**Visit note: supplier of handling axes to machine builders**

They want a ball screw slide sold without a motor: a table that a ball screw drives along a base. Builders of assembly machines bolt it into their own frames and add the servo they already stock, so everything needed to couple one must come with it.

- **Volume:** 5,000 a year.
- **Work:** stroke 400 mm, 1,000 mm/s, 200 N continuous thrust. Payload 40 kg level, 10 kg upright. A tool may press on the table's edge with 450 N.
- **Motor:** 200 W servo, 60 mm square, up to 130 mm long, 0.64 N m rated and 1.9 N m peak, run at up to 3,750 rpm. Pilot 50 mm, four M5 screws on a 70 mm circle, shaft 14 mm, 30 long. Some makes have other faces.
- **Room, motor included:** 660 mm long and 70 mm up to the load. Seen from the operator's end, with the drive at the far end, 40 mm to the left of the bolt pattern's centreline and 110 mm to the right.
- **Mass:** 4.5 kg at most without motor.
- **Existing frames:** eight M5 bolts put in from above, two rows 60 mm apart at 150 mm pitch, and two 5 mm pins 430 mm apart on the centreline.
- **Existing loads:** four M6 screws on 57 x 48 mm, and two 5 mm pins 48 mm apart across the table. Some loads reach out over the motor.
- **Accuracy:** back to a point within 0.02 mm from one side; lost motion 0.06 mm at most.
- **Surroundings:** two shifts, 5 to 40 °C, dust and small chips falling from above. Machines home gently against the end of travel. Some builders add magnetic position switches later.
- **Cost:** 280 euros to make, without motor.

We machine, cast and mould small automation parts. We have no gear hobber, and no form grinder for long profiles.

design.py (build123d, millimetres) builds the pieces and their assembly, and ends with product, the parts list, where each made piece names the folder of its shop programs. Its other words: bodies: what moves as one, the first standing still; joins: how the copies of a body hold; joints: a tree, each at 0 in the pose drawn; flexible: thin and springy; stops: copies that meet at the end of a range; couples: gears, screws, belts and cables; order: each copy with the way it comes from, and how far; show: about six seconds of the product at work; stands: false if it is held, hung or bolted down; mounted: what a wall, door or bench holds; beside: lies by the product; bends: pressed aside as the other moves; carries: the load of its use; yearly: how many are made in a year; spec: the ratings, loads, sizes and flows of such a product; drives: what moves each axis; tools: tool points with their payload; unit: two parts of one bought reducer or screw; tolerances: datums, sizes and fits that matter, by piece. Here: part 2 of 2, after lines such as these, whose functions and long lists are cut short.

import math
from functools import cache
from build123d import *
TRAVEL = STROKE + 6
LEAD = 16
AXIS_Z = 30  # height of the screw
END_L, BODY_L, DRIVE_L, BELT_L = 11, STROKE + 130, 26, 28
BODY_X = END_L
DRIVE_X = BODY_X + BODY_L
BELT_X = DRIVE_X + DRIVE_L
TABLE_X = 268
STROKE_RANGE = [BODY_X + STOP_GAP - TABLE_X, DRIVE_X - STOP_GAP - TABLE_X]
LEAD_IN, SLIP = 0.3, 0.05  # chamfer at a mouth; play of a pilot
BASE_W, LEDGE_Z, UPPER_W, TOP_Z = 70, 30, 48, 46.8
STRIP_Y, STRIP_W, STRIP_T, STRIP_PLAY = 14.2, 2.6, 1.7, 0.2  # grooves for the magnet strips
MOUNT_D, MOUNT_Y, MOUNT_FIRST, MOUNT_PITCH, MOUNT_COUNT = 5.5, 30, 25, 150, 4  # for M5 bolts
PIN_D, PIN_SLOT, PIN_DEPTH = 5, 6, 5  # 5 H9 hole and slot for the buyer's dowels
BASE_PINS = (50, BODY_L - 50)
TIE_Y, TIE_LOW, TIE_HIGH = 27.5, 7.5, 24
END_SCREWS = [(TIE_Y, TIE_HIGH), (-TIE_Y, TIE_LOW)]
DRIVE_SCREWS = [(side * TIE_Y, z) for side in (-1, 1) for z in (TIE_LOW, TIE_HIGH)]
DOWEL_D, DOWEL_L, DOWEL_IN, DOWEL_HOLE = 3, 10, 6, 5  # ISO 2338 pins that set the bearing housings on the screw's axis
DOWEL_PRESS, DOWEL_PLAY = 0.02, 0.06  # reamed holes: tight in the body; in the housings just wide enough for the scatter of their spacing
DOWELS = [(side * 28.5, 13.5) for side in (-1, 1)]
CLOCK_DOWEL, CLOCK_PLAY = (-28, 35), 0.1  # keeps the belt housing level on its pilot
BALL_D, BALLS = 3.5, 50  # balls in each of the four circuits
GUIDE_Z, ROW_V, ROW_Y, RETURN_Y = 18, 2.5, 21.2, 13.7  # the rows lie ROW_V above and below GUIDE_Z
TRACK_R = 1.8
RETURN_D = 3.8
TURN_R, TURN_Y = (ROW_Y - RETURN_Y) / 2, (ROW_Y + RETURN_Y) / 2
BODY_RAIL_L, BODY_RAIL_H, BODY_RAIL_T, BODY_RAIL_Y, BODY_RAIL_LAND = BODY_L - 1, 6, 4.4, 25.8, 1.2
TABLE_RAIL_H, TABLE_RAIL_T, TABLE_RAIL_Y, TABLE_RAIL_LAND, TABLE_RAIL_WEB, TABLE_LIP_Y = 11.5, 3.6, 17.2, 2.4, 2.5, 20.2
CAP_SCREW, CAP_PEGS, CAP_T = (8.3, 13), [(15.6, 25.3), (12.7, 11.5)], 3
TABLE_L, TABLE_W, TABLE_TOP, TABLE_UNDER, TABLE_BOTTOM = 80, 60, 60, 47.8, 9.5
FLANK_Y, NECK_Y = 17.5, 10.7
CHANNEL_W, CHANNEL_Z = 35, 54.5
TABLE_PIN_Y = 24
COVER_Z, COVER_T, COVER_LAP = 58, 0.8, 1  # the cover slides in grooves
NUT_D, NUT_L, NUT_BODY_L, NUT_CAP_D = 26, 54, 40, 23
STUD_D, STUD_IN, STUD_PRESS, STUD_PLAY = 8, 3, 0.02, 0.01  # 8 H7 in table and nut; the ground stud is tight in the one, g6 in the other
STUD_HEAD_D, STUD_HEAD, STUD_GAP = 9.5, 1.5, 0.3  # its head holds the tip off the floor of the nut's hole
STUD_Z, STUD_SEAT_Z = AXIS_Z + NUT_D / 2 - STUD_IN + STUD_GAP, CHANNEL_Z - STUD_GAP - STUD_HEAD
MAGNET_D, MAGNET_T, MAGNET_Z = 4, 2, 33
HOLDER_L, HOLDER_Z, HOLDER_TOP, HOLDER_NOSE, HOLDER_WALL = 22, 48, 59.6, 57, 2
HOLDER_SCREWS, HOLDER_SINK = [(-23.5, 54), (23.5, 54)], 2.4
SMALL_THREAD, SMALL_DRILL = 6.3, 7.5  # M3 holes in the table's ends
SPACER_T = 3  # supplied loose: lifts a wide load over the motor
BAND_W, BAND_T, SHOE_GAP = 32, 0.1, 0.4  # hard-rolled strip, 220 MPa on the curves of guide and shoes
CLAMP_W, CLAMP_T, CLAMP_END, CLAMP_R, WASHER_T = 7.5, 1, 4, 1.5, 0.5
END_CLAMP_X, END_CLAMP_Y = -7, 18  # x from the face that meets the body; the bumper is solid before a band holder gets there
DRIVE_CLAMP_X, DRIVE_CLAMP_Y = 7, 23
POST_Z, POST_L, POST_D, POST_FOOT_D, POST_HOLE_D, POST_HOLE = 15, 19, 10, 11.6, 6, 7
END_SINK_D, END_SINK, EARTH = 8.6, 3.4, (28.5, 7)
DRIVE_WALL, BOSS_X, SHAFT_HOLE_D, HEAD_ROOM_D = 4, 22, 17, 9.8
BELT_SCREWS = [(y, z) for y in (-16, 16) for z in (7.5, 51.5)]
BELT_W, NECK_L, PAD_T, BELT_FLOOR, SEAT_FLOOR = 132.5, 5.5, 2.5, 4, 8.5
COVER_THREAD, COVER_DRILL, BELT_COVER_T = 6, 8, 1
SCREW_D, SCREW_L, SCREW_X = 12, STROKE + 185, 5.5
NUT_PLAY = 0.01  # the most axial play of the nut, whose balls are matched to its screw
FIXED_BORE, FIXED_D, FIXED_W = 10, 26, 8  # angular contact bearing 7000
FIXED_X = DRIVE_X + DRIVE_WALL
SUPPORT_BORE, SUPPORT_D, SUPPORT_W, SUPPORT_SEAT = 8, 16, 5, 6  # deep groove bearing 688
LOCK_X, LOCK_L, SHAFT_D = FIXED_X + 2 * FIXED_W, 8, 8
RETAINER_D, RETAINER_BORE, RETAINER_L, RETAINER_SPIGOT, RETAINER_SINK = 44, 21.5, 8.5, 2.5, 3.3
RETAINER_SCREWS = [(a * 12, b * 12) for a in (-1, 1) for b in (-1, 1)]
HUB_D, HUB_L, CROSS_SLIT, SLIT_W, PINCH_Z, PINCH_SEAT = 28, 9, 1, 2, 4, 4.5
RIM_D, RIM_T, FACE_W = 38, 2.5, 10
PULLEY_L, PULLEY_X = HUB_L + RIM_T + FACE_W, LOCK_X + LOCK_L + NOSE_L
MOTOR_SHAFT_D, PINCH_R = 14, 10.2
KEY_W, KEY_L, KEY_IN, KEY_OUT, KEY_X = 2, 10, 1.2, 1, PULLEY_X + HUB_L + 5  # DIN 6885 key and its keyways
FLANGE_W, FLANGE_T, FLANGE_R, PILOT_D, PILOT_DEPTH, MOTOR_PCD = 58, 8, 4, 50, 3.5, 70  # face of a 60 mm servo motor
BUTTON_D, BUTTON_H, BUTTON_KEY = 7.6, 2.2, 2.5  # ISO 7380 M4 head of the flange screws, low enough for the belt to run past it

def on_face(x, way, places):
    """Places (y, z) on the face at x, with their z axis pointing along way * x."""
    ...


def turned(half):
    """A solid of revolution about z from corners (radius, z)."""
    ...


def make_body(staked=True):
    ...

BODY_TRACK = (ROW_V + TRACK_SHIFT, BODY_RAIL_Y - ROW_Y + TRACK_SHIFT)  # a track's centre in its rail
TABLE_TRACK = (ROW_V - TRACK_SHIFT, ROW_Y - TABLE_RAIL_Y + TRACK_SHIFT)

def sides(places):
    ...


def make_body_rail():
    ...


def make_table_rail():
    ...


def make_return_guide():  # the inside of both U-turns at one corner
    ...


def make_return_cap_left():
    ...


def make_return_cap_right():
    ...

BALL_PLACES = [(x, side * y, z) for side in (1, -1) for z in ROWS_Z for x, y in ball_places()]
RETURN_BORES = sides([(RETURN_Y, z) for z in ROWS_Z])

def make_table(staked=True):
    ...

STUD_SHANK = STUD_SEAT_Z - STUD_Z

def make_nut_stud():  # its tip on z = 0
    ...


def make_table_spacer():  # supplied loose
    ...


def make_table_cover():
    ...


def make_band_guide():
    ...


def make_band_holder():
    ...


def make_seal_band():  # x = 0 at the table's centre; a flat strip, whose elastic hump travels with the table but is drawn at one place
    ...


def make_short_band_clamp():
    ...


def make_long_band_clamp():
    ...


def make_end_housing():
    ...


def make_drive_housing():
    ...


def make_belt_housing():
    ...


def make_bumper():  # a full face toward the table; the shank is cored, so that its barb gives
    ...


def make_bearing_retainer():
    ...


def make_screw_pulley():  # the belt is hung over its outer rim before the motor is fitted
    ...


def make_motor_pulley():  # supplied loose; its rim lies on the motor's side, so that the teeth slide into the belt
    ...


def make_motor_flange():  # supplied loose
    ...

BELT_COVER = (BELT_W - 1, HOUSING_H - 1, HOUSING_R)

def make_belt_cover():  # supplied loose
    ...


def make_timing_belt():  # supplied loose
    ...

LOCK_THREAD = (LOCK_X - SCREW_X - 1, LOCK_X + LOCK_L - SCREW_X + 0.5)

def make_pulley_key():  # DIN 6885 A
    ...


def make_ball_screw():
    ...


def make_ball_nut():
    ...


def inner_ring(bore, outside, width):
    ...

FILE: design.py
def outer_ring(inside, land, outside, width):
    """The outer ring with its balls and its two sunken shields."""
    c, i, k, o = 0.3, inside / 2, land / 2, outside / 2
    return turned([(i, c), (k, c), (k, 0), (o - c, 0), (o, c), (o, width - c), (o - c, width), (k, width), (k, width - c), (i, width - c)])


def make_fixed_bearing_inner_ring():
    return inner_ring(FIXED_BORE, 15, FIXED_W)


def make_fixed_bearing_outer_ring():
    return outer_ring(15.1, RETAINER_BORE, FIXED_D, FIXED_W)


def make_support_bearing_inner_ring():
    return inner_ring(SUPPORT_BORE, 10.6, SUPPORT_W)


def make_support_bearing_outer_ring():
    return outer_ring(10.7, 13.8, SUPPORT_D, SUPPORT_W)


def make_lock_nut():
    with BuildPart() as nut:
        add(turned([(FIXED_BORE / 2, 0), (7.3, 0), (9, 1.5), (9, LOCK_L - 0.5), (8.5, LOCK_L), (FIXED_BORE / 2, LOCK_L)]))
        with PolarLocations(9, 4):
            Box(3, 3, 3 * LOCK_L, mode=Mode.SUBTRACT)
    return nut.part


def shank(d, length):
    return [(0, -length), (0.38 * d, -length), (d / 2, 0.12 * d - length), (d / 2, 0)]


def cap_screw(d, length):  # ISO 4762
    head, key = {3: (5.5, 2.5), 4: (7, 3), 5: (8.5, 4)}[d]
    with BuildPart() as screw:
        add(turned(shank(d, length) + [(head / 2, 0), (head / 2, 0.9 * d), (head / 2 - 0.1 * d, d), (0, d)]))
        with BuildSketch(Plane.XY.offset(d)):
            RegularPolygon(key / 2, 6, major_radius=False)
        extrude(amount=-0.55 * d, mode=Mode.SUBTRACT)
    return screw.part


def pan_screw(d, length):  # ISO 7045
    head, high = {3: (5.6, 2.4), 4: (8, 3.1)}[d]
    with BuildPart() as screw:
        add(turned(shank(d, length) + [(head / 2, 0), (head / 2, high, 0.55 * high), (0, high)]))
        with BuildSketch(Plane.XY.offset(high)):
            Rectangle(d, 0.25 * d)
            Rectangle(0.25 * d, d)
        extrude(amount=-0.55 * high, mode=Mode.SUBTRACT)
    return screw.part


def make_flange_screw():  # ISO 7380, supplied loose
    rim, crown = (BUTTON_D / 2, 0.15 * BUTTON_H), (0.2 * BUTTON_D, BUTTON_H)
    with BuildPart() as screw:
        with BuildSketch(Plane.XZ):
            with BuildLine():
                Polyline(crown, (0, BUTTON_H), *shank(4, 12), (BUTTON_D / 2, 0), rim)
                RadiusArc(crown, rim, 0.6 * BUTTON_D)
            make_face()
        revolve(axis=Axis.Z)
        with BuildSketch(Plane.XY.offset(BUTTON_H)):
            RegularPolygon(BUTTON_KEY / 2, 6, major_radius=False)
        extrude(amount=-0.6 * BUTTON_H, mode=Mode.SUBTRACT)
    return screw.part


def pin(d, length, c):
    return turned([(0, 0), (d / 2 - c, 0), (d / 2, c), (d / 2, length - c), (d / 2 - c, length), (0, length)])


def make_clamp_washer():  # ISO 7089
    return turned([(1.6, 0), (3.5, 0), (3.5, WASHER_T), (1.6, WASHER_T)])


def make_flange_washer():  # ISO 7089, supplied loose
    return turned([(2.15, 0), (4.5, 0), (4.5, 0.8), (2.15, 0.8)])


def make_guide_ball():
    with BuildPart() as ball:
        Sphere(BALL_D / 2)
    return ball.part


def make_magnet_strip():
    with BuildPart() as strip:
        Box(BODY_RAIL_L, STRIP_W - STRIP_PLAY, STRIP_T - STRIP_PLAY, align=(Align.CENTER, Align.CENTER, Align.MIN))
    return strip.part


def lengthwise(x, y=0, z=AXIS_Z, way=1):
    """The place of a piece whose z axis points along the slide."""
    return Location((x, y, z), (0, 90 * way, 0))


CLAMP_Z = TOP_Z + BAND_T
CLAMP_SCREWS = [(x, side * y) for x, y in ((BODY_X + END_CLAMP_X, END_CLAMP_Y), (DRIVE_X + DRIVE_CLAMP_X, DRIVE_CLAMP_Y)) for side in (-1, 1)]
KIT_X, KIT_Y = 328, BASE_W / 2 + 1.5  # the loose parts lie beside the body as delivered

if __name__ == "__main__":
    body_rail, table_rail, strip, ball = make_body_rail(), make_table_rail(), make_magnet_strip(), make_guide_ball()
    left_cap, right_cap, return_guide = make_return_cap_left(), make_return_cap_right(), make_return_guide()
    holder, bumper, washer, flange_washer = make_band_holder(), make_bumper(), make_clamp_washer(), make_flange_washer()
    fixed_inner, fixed_outer = make_fixed_bearing_inner_ring(), make_fixed_bearing_outer_ring()
    dowel, magnet = pin(DOWEL_D, DOWEL_L, LEAD_IN), pin(MAGNET_D, MAGNET_T, 0.15)
    m3x6, m3x8, m3x25, m4x16 = pan_screw(3, 6), pan_screw(3, 8), pan_screw(3, 25), pan_screw(4, 16)
    m3x12, m4x12, m5x12, flange_screw = cap_screw(3, 12), cap_screw(4, 12), cap_screw(5, 12), make_flange_screw()
    middle = BODY_X + BODY_L / 2
    ends = [Location((TABLE_X + way * TABLE_L / 2, 0, 0), (0, 0, 90 - 90 * way)) for way in (1, -1)]
    pinch = Location((PINCH_R, PINCH_SEAT, PINCH_Z), (-90, 0, 0))
    loose_spacer = Location((KIT_X - 8, KIT_Y + TABLE_W / 2, BELT_COVER_T))
    loose_flange = loose_spacer * Location((0, 0, SPACER_T))
    loose_pulley = loose_flange * Location((0, 0, PULLEY_L), (180, 0, 0))
    assembly = Compound(children=[
        Location((BODY_X, 0, 0)) * make_body(),  # Body-1
        *[Location((middle, side * BODY_RAIL_Y, GUIDE_Z), (90 * side, 0, 0)) * body_rail for side in (1, -1)],  # Body rail
        *[Location((middle, side * STRIP_Y, TOP_Z - STRIP_T)) * strip for side in (1, -1)],  # Magnet strip
        *[place * dowel for place in on_face(BODY_X + DOWEL_IN, -1, DOWELS) + on_face(DRIVE_X - DOWEL_IN, 1, DOWELS)],  # Dowel
        lengthwise(BELT_X - DOWEL_IN, *CLOCK_DOWEL) * dowel,  # Dowel-5
        Location((BODY_X, 0, 0)) * make_end_housing(),  # End housing-1
        *[place * m4x16 for place in on_face(END_SINK, -1, END_SCREWS)],  # End housing screw
        Location((DRIVE_X, 0, 0)) * make_drive_housing(),  # Drive housing-1
        *[place * m4x12 for place in on_face(FIXED_X, 1, DRIVE_SCREWS) + on_face(BELT_X + BELT_FLOOR, 1, BELT_SCREWS)],  # Housing screw
        Location((BELT_X, 0, 0)) * make_belt_housing(),  # Belt housing-1
        lengthwise(BODY_X + POST_L, 0, POST_Z) * bumper,  # Bumper-1
        lengthwise(DRIVE_X - POST_L, 0, POST_Z, -1) * bumper,  # Bumper-2
        Location((TABLE_X, 0, 0)) * make_seal_band(),  # Seal band-1
        Location((BODY_X + END_CLAMP_X, 0, CLAMP_Z)) * make_short_band_clamp(),  # Short band clamp-1
        Location((DRIVE_X + DRIVE_CLAMP_X, 0, CLAMP_Z)) * make_long_band_clamp(),  # Long band clamp-1
        *[Location((x, y, CLAMP_Z + CLAMP_T)) * washer for x, y in CLAMP_SCREWS],  # Clamp washer
        *[Location((x, y, CLAMP_Z + CLAMP_T + WASHER_T)) * m3x6 for x, y in CLAMP_SCREWS],  # Clamp screw, thread lock
        lengthwise(SCREW_X) * make_ball_screw(),  # Ball screw-1
        *[lengthwise(FIXED_X + k * FIXED_W) * fixed_inner for k in (0, 1)],  # Fixed bearing inner ring
        *[lengthwise(FIXED_X + k * FIXED_W) * fixed_outer for k in (0, 1)],  # Fixed bearing outer ring
        lengthwise(BODY_X - SUPPORT_W) * make_support_bearing_inner_ring(),  # Support bearing inner ring-1
        lengthwise(BODY_X - SUPPORT_W) * make_support_bearing_outer_ring(),  # Support bearing outer ring-1
        lengthwise(LOCK_X) * make_lock_nut(),  # Lock nut-1
        lengthwise(LOCK_X) * make_bearing_retainer(),  # Bearing retainer-1
        *[lengthwise(LOCK_X + RETAINER_L - RETAINER_SINK, y, AXIS_Z + z) * m3x12 for y, z in RETAINER_SCREWS],  # Retainer screw, thread lock
        Location((KEY_X, 0, AXIS_Z - SHAFT_D / 2 + KEY_IN), (180, 0, 0)) * make_pulley_key(),  # Pulley key-1
        lengthwise(PULLEY_X) * make_screw_pulley(),  # Screw pulley-1
        lengthwise(PULLEY_X) * pinch * m3x12,  # Pulley screw, thread lock-1
        Location((TABLE_X, 0, 0)) * make_table(),  # Table-1
        *[Location((TABLE_X, side * TABLE_RAIL_Y, GUIDE_Z), (-90 * side, 0, 0)) * table_rail for side in (1, -1)],  # Table rail
        *[Location((TABLE_X + x, y, z)) * ball for x, y, z in BALL_PLACES],  # Guide ball
        *[end * left_cap for end in ends],  # Return cap left
        *[end * right_cap for end in ends],  # Return cap right
        *[end * Location((0, y, 0)) * return_guide for y in (0, -2 * TURN_Y) for end in ends],  # Return guide
        *[end * place * m3x8 for end in ends for place in on_face(CAP_T, 1, sides([CAP_SCREW]))],  # Return cap screw, thread lock
        lengthwise(TABLE_X) * make_ball_nut(),  # Ball nut-1
        Location((TABLE_X, 0, STUD_Z)) * make_nut_stud(),  # Nut stud-1
        *[Location((TABLE_X, side * FLANK_Y, MAGNET_Z), (90 * side, 0, 0)) * magnet for side in (1, -1)],  # Switch magnet
        Location((TABLE_X, 0, CHANNEL_Z)) * make_band_guide(),  # Band guide-1
        Location((TABLE_X, 0, COVER_Z - 0.1)) * make_table_cover(),  # Table cover-1
        *[end * holder for end in ends],  # Band holder
        *[end * place * m3x25 for end in ends for place in on_face(HOLDER_L - HOLDER_SINK, 1, HOLDER_SCREWS)],  # Holder screw, thread lock
        Location((KIT_X, KIT_Y + BELT_COVER[1] / 2, 0)) * make_belt_cover(),  # Belt cover-1
        loose_spacer * make_table_spacer(),  # Table spacer-1
        loose_flange * make_motor_flange(),  # Motor flange-1
        Location((KIT_X - 128, KIT_Y + RIM_D / 2, 0)) * make_timing_belt(),  # Timing belt-1
        loose_pulley * make_motor_pulley(),  # Motor pulley-1
        loose_pulley * pinch * m3x12,  # Pulley screw, thread lock-2
        *[Location((KIT_X + 80 + 10 * k, KIT_Y + 10, BUTTON_H), (180, 0, 0)) * flange_screw for k in range(2)],  # Flange screw
        *[Location((KIT_X + 100 + 10 * k, KIT_Y + 10, 2.4), (180, 0, 0)) * m3x6 for k in range(4)],  # Cover screw
        *[Location((KIT_X + 80 + 10 * k, KIT_Y + 22, 0)) * flange_washer for k in range(2)],  # Flange washer
        *[Location((KIT_X + 100 + 10 * k, KIT_Y + 22, 5), (180, 0, 0)) * m5x12 for k in range(4)],  # Motor screw
    ])


def copies(name, first, last=None):
    return [f"{name}-{k}" for k in (range(first, last + 1) if last else range(1, first + 1))]


def load_balls(where, way, travel):
    """The steps that feed balls in from way * x: one into each row at a time, the farthest first."""
    ranks = {}
    for k, (x, y, z) in enumerate(BALL_PLACES, 1):
        if where(x, y):
            ranks.setdefault(round(way * x, 3), []).append(f"Guide ball-{k}")
    return [put(ranks[x], [way, 0, 0], travel) for x in sorted(ranks)]


def put(names, way=None, travel=20):
    names = [names] if isinstance(names, str) else names
    return {"put": names, "from": way, "travel": travel} if way else {"put": names}


def made(folder, material, finish, **more):
    return {"folder": folder, "material": material, "finish": finish, **more}


def toleranced(datums, *features):
    return {"general": "ISO 2768-mK", "datums": datums, "features": list(features)}


def rail_seats(x, y, height):
    """The floors of both rail grooves, and the lower flank that each rail lies on."""
    flank = y + math.copysign(0.5, ROW_Y - y)
    return [{"at": [x, side * u, z], "place": 0.025} for side in (-1, 1) for u, z in ((y, GUIDE_Z), (flank, GUIDE_Z - height / 2))]


def ground_tracks(track):
    return [{"at": [0, u, v], "d": 2 * TRACK_R, "size": "H7", "position": 0.01, "ra": 0.2} for u, v in sides([track])]


def dowel_holes(x, d, position=0.02):
    return [{"at": [x, y, z], "d": d, "size": "H7", "position": position} for y, z in DOWELS]


def thread(male, d, pitch, start, end):
    return {"male": male, "d": d, "pitch": pitch, "from": [0, 0, start], "to": [0, 0, end]}


FORE, AFT, UP, DOWN, LEFT, RIGHT = [1, 0, 0], [-1, 0, 0], [0, 0, 1], [0, 0, -1], [0, 1, 0], [0, -1, 0]
SILVER, ANODISED = "#c9cacc paint", "aluminium"
SCREW_UNIT = (f"ball screw and nut {SCREW_D} x {LEAD}, {SCREW_L} long, ends machined, nut {NUT_D} g6 with a cross hole {STUD_D} H7, 3.9 kN, "
              f"axial play {NUT_PLAY} at most")
FIXED_UNIT = "angular contact ball bearing 7000, 10 x 26 x 8, matched for a back-to-back pair"
CORNERS = [("Return cap left-1", "Return guide-1", 1, 1), ("Return cap left-2", "Return guide-2", -1, -1),
           ("Return cap right-1", "Return guide-3", 1, -1), ("Return cap right-2", "Return guide-4", -1, 1)]


def u_turns(end, travel=20):
    """The steps that fill the two return caps of one end of the table and screw them on."""
    steps = []
    for cap, guide, way, side in CORNERS:
        if way == end:
            balls = load_balls(lambda x, y: way * x > TABLE_L / 2 and side * y > 0, -way, 10)
            steps += [{"group": f"filled {cap}", "steps": [put(cap), *balls, put(guide, [-way, 0, 0], 10)]},
                      put(f"@filled {cap}", [way, 0, 0], travel)]
    return steps + [put(copies("Return cap screw, thread lock", 2 - end, 3 - end), [end, 0, 0], travel)]


FEED_IN = DRIVE_X - TABLE_X + TABLE_L / 2 + 5  # from the table's far end out of the body
LOOSE = ["Belt cover-1", "Timing belt-1", *copies("Flange screw", 2), *copies("Flange washer", 2), *copies("Cover screw", 4), *copies("Motor screw", 4)]


product = {
    "name": "Motorless ball screw slide, size 32, stroke 400",
    "yearly": 5000,
    "pieces": {
        "Body": made("body", "aluminium 6063-T6", ANODISED, set=True),
        "Body rail": made("body_rail", "stainless steel 420", "bright steel"),
        "Table": made("table", "aluminium 6063-T6", ANODISED, set=True),
        "Table rail": made("table_rail", "stainless steel 420", "bright steel"),
        "Return cap left": made("return_cap_left", "acetal (POM)", "black plastic"),
        "Return cap right": made("return_cap_right", "acetal (POM)", "black plastic"),
        "Return guide": made("return_guide", "acetal (POM)", "white plastic"),
        "Band guide": made("band_guide", "acetal (POM)", "white plastic"),
        "Table cover": made("table_cover", "aluminium 5052-H32", ANODISED),
        "Band holder": made("band_holder", "acetal (POM)", "#77797b plastic"),
        "Nut stud": made("nut_stud", "alloy steel 42CrMo4", "bright steel"),
        "Table spacer": made("table_spacer", "aluminium 5052-H32", ANODISED),
        "Seal band": made("seal_band", "stainless steel 430", "stainless steel", flexible=True),
        "Short band clamp": made("short_band_clamp", "stainless steel 304", "stainless steel"),
        "Long band clamp": made("long_band_clamp", "stainless steel 304", "stainless steel"),
        "End housing": made("end_housing", "aluminium A380", SILVER),
        "Drive housing": made("drive_housing", "aluminium A380", SILVER),
        "Belt housing": made("belt_housing", "aluminium A380", SILVER),
        "Bumper": made("bumper", "TPU", "#c98a2b plastic"),
        "Bearing retainer": made("bearing_retainer", "aluminium 6061-T6", "aluminium"),
        "Screw pulley": made("screw_pulley", "aluminium 6061-T6", "aluminium"),
        "Motor pulley": made("motor_pulley", "aluminium 6061-T6", "aluminium"),
        "Motor flange": made("motor_flange", "aluminium 6061-T6", ANODISED),
        "Belt cover": made("belt_cover", "aluminium 5052-H32", ANODISED),
        "Timing belt": {"bought": "timing belt round-tooth 5 mm, 9 wide, endless, 245 long, 49 teeth", "material": "rubber", "finish": "black rubber",
                        "grams": 8, "flexible": True},
        "Ball screw": {"bought": SCREW_UNIT, "material": "bearing steel", "finish": "bright steel", "grams": 470,
                       "threads": [thread(True, FIXED_BORE, 1, *LOCK_THREAD)]},
        "Ball nut": {"bought": SCREW_UNIT, "material": "bearing steel", "finish": "grey steel", "grams": 155},
        "Fixed bearing inner ring": {"bought": FIXED_UNIT, "material": "bearing steel", "finish": "bright steel", "grams": 6},
        "Fixed bearing outer ring": {"bought": FIXED_UNIT, "material": "bearing steel", "finish": "bright steel", "grams": 13},
        "Support bearing inner ring": {"bought": "BEARING 688"},
        "Support bearing outer ring": {"bought": "BEARING 688"},
        "Lock nut": {"bought": "self-locking bearing nut M10x1, 18 x 8", "material": "steel", "finish": "blackened steel", "grams": 9,
                     "threads": [thread(False, FIXED_BORE, 1, 0, LOCK_L)]},
        "Pulley key": {"bought": "parallel key DIN6885 A 2 x 2 x 10, steel C45", "material": "steel C45", "finish": "bright steel", "grams": 0.3},
        "Guide ball": {"bought": f"steel ball {BALL_D}, ISO 3290 G10, in grades of 0.002 from -0.04 to +0.04", "material": "bearing steel",
                       "finish": "chrome", "grams": 0.176},
        "Magnet strip": {"bought": "flexible magnet strip 2.4 x 1.5, cut to length", "material": "bonded ferrite", "finish": "#2e2a28 plastic", "grams": 7},
        "Switch magnet": {"bought": "MAGNET 4x2"},
        "Dowel": {"bought": "ISO2338 3x10"},
        "End housing screw": {"bought": "ISO7045 M4x16"},
        "Housing screw": {"bought": "ISO4762 M4x12"},
        "Retainer screw, thread lock": {"bought": "ISO4762 M3x12"},
        "Pulley screw, thread lock": {"bought": "ISO4762 M3x12"},
        "Return cap screw, thread lock": {"bought": "ISO7045 M3x8"},
        "Holder screw, thread lock": {"bought": "ISO7045 M3x25"},
        "Clamp screw, thread lock": {"bought": "ISO7045 M3x6"},
        "Flange screw": {"bought": "ISO7380 M4x12"},
        "Flange washer": {"bought": "ISO7089 M4"},
        "Cover screw": {"bought": "ISO7045 M3x6"},
        "Motor screw": {"bought": "ISO4762 M5x12"},
        "Clamp washer": {"bought": "ISO7089 M3"},
    },
    "bodies": {
        "frame": ["Body-1"],
        # The guide balls roll and circulate; here they ride with the table
        "table": ["Table-1", "Ball nut-1", "Nut stud-1", "Band guide-1", "Table cover-1", *copies("Table rail", 2), *copies("Switch magnet", 2),
                  *copies("Return cap left", 2), *copies("Return cap right", 2), *copies("Return guide", 4), *copies("Return cap screw, thread lock", 4),
                  *copies("Band holder", 2), *copies("Holder screw, thread lock", 4), *copies("Guide ball", len(BALL_PLACES))],
        "screw": ["Ball screw-1", *copies("Fixed bearing inner ring", 2), "Support bearing inner ring-1", "Lock nut-1", "Pulley key-1", "Screw pulley-1", "Pulley screw, thread lock-1"],
    },
    "joins": [
        *[[rail, "Body-1", "stake"] for rail in copies("Body rail", 2)],
        *[[rail, "Table-1", "stake"] for rail in copies("Table rail", 2)],
        *[[strip, "Body-1", "glue"] for strip in copies("Magnet strip", 2)],
        *[[magnet, "Table-1", "glue"] for magnet in copies("Switch magnet", 2)],
        *[[dowel, "Body-1", "press"] for dowel in copies("Dowel", 4)],
        ["Dowel-5", "Drive housing-1", "press"], ["Nut stud-1", "Table-1", "press"],
        ["Bumper-1", "End housing-1", "press"], ["Bumper-2", "Drive housing-1", "press"],
        ["Support bearing inner ring-1", "Ball screw-1", "press"],
        ["Screw pulley-1", "Ball screw-1", "clamp"],
    ],
    "joints": [
        {"name": "stroke", "type": "slide", "on": "frame", "moves": "table", "at": [TABLE_X, 0, GUIDE_Z], "axis": FORE,
         "range": STROKE_RANGE},
        {"name": "screw", "type": "hinge", "on": "frame", "moves": "screw", "at": [FIXED_X + FIXED_W, 0, AXIS_Z], "axis": FORE},
    ],
    "couples": [{"follows": "screw", "drive": "stroke", "ratio": -360 / LEAD, "between": ["Ball screw-1", "Ball nut-1"], "unit": True}],
    "stops": [{"joint": "stroke", "at": at, "between": ["Table-1", bumper]} for at, bumper in zip(STROKE_RANGE, copies("Bumper", 2))],
    # Only the guide and the holders touch the band; the table and its nut stud pass under the travelling hump
    "bends": [["Seal band-1", lifter] for lifter in ["Band guide-1", "Table-1", *copies("Band holder", 2)]],
    "order": [
        put("Body-1"),
        *[{"put": [rail], "path": [[0, -side * (BODY_RAIL_Y - BODY_RAIL_T / 2), 0], [0, 0, 50]]} for rail, side in zip(copies("Body rail", 2), (1, -1))],
        put(copies("Magnet strip", 2), UP),
        put(copies("Dowel", 1, 2), AFT), put(copies("Dowel", 3, 4), FORE),
        {"group": "slider", "steps": [
            put("Table-1"),
            put("Table rail-1", LEFT), put("Table rail-2", RIGHT),
            put("Switch magnet-1", LEFT), put("Switch magnet-2", RIGHT),
            put(["Ball screw-1", "Ball nut-1"], FORE, TABLE_X + TABLE_L),
            put("Nut stud-1", UP, 25),
            put("Band guide-1", UP),
            *u_turns(-1)]},
        # The slider goes in with its rows empty and lies on a shim; the body rails then close the tracks, and the balls of the gauged
        # grade are fed in with grease. This is done with the table at the open drive end, here with it at mid-stroke
        put("@slider", FORE, BODY_L + 15),
        *load_balls(lambda x, y: abs(x) <= TABLE_L / 2, 1, FEED_IN),
        *u_turns(1, FEED_IN - TABLE_L + 10),
        {"group": "drive end", "steps": [put("Drive housing-1"), put("Bumper-2", AFT), put("Dowel-5", FORE)]},
        put("@drive end", FORE, 80),
        put(copies("Housing screw", 1, 4), FORE, 40),
        put(["Fixed bearing inner ring-1", "Fixed bearing outer ring-1"], FORE, 50),
        put(["Fixed bearing inner ring-2", "Fixed bearing outer ring-2"], FORE, 50),
        put("Lock nut-1", FORE, 35),
        put("Bearing retainer-1", FORE, 35),
        put(copies("Retainer screw, thread lock", 4), FORE, 40),
        put(["Support bearing inner ring-1", "Support bearing outer ring-1"], AFT),
        {"group": "free end", "steps": [put("End housing-1"), put("Bumper-1", FORE)]},
        put("@free end", AFT, 35),
        put(copies("End housing screw", 2), AFT, 25),
        put("Seal band-1", UP, 25),
        put("Table cover-1", AFT, TABLE_L + 5),
        put(copies("Band holder", 2), UP),
        put(copies("Holder screw, thread lock", 1, 2), FORE, 30), put(copies("Holder screw, thread lock", 3, 4), AFT, 30),
        put(["Short band clamp-1", "Long band clamp-1"], UP),
        put(copies("Clamp washer", 4), UP),
        put(copies("Clamp screw, thread lock", 4), UP),
        put("Pulley key-1", DOWN, 5),
        put("Screw pulley-1", FORE, 25),
        put("Pulley screw, thread lock-1", LEFT, 25),
        put("Belt housing-1", FORE, 35),
        put(copies("Housing screw", 5, 8), FORE, 40),
        # The rest is packed loose; the buyer fits it with the motor, sets the motor pulley's teeth in line with the screw pulley's,
        # and locks the flange by two screws and washers, in the upper inner and the lower outer slot, at 1.5 N m
        put(LOOSE, UP),
        put("Table spacer-1", UP), put("Motor flange-1", UP),
        {"group": "motor pulley", "steps": [put("Motor pulley-1"), put("Pulley screw, thread lock-2", RIGHT, 25)]},
        put("@motor pulley", UP, 30),
    ],
    "show": [{"move": {"stroke": STROKE_RANGE[1] - 3}, "seconds": 1.5}, {"move": {"stroke": STROKE_RANGE[0] + 3}, "seconds": 2.5},
             {"move": {"stroke": 0}, "seconds": 1.5}],
    "drives": [],  # sold without a motor
    "tools": [{"on": "Table-1", "at": [TABLE_X, 0, TABLE_TOP], "payload_kg": 40}],
    "carries": [{"on": ["Table-1"], "newtons": 400}],
    "beside": [*LOOSE, "Table spacer-1", "Motor flange-1", "Motor pulley-1", "Pulley screw, thread lock-2"],
    "stands": False,
    "mounted": ["Body-1"],
    "tolerances": {
        "Body": toleranced([[BODY_L / 2, MOUNT_Y, 0], [BODY_L / 2, -BODY_RAIL_Y, GUIDE_Z]],
                           {"at": [BASE_PINS[1], 0, PIN_DEPTH / 2], "size": "H9"}, {"at": [BODY_L / 2, UPPER_W / 2 - 6, TOP_Z], "place": 0.05},
                           *rail_seats(BODY_L / 2, BODY_RAIL_Y, BODY_RAIL_H),
                           *[hole for x in (DOWEL_IN / 2, BODY_L - DOWEL_IN / 2) for hole in dowel_holes(x, DOWEL_D - DOWEL_PRESS, DOWEL_PLAY)]),
        "Body rail": toleranced([[0, 0, 0], [0, BODY_RAIL_H / 2, BODY_RAIL_LAND / 2]], *ground_tracks(BODY_TRACK)),
        "Table rail": toleranced([[0, 0, 0], [0, TABLE_RAIL_H / 2, TABLE_RAIL_LAND / 2]], *ground_tracks(TABLE_TRACK)),
        "Table": toleranced([[TABLE_L / 8, TABLE_PIN_Y, TABLE_TOP], [0, -TABLE_RAIL_Y, GUIDE_Z]],
                            {"at": [0, -TABLE_PIN_Y, TABLE_TOP - PIN_DEPTH / 2], "size": "H9"}, *rail_seats(0, TABLE_RAIL_Y, TABLE_RAIL_H),
                            {"at": [NUT_L / 4, 0, AXIS_Z], "d": NUT_D, "size": "H7", "position": 0.03},
                            {"at": [0, 0, STUD_SEAT_Z - STUD_IN], "d": STUD_D, "size": "H7", "position": 0.05},
                            *[{"at": [0, y, z], "d": RETURN_D, "position": 0.15} for y, z in RETURN_BORES],
                            *[{"at": [way * (TABLE_L - SMALL_THREAD) / 2, y, z], "d": 3, "position": 0.1} for way in (-1, 1) for y, z in HOLDER_SCREWS]),
        "Nut stud": toleranced([[(STUD_D + STUD_HEAD_D) / 4, 0, STUD_SHANK]], {"at": [0, 0, STUD_IN / 2], "d": STUD_D - STUD_PLAY, "size": "js6"},
                               {"at": [0, 0, STUD_SHANK / 2], "d": STUD_D + STUD_PRESS, "size": [0, 0.009]}),
        "Drive housing": toleranced([[0, TIE_Y - 6, POST_Z], *[[DRIVE_WALL / 2, y, z] for y, z in DOWELS]], *dowel_holes(DRIVE_WALL / 2, DOWEL_D + DOWEL_PLAY),
                                    {"at": [DRIVE_WALL + FIXED_W, 0, AXIS_Z], "size": "H7", "position": 0.02, "ra": 0.8}),
        "End housing": toleranced([[0, TIE_Y, TIE_HIGH - 4], *[[-DOWEL_HOLE / 2, y, z] for y, z in DOWELS]], *dowel_holes(-DOWEL_HOLE / 2, DOWEL_D + DOWEL_PLAY),
                                  {"at": [-SUPPORT_W / 2, 0, AXIS_Z], "size": "H7", "position": 0.02, "ra": 0.8}),
    },
    "spec": {
        "size": [BELT_X + BELT_L, BELT_W, TABLE_TOP], "grams": 3620, "rpm": 3750,
        "work": [{"drive": "screw", "by": "motor", "out": "stroke", "travel": TRAVEL, "newtons": 201, "rated": 640}],  # the buyer's 200 W servo, belt 1:1
        "loads": [{"on": "Table-1", "newtons": 450, "way": [0, 0, -1], "at": [TABLE_X, -TABLE_W / 2, TABLE_TOP]},
                  {"joint": "screw", "newton_metres": 0.64}],
        "mates": [["Table-1", "M6"], ["Motor flange-1", f"PCD {MOTOR_PCD}"]],
    },
}
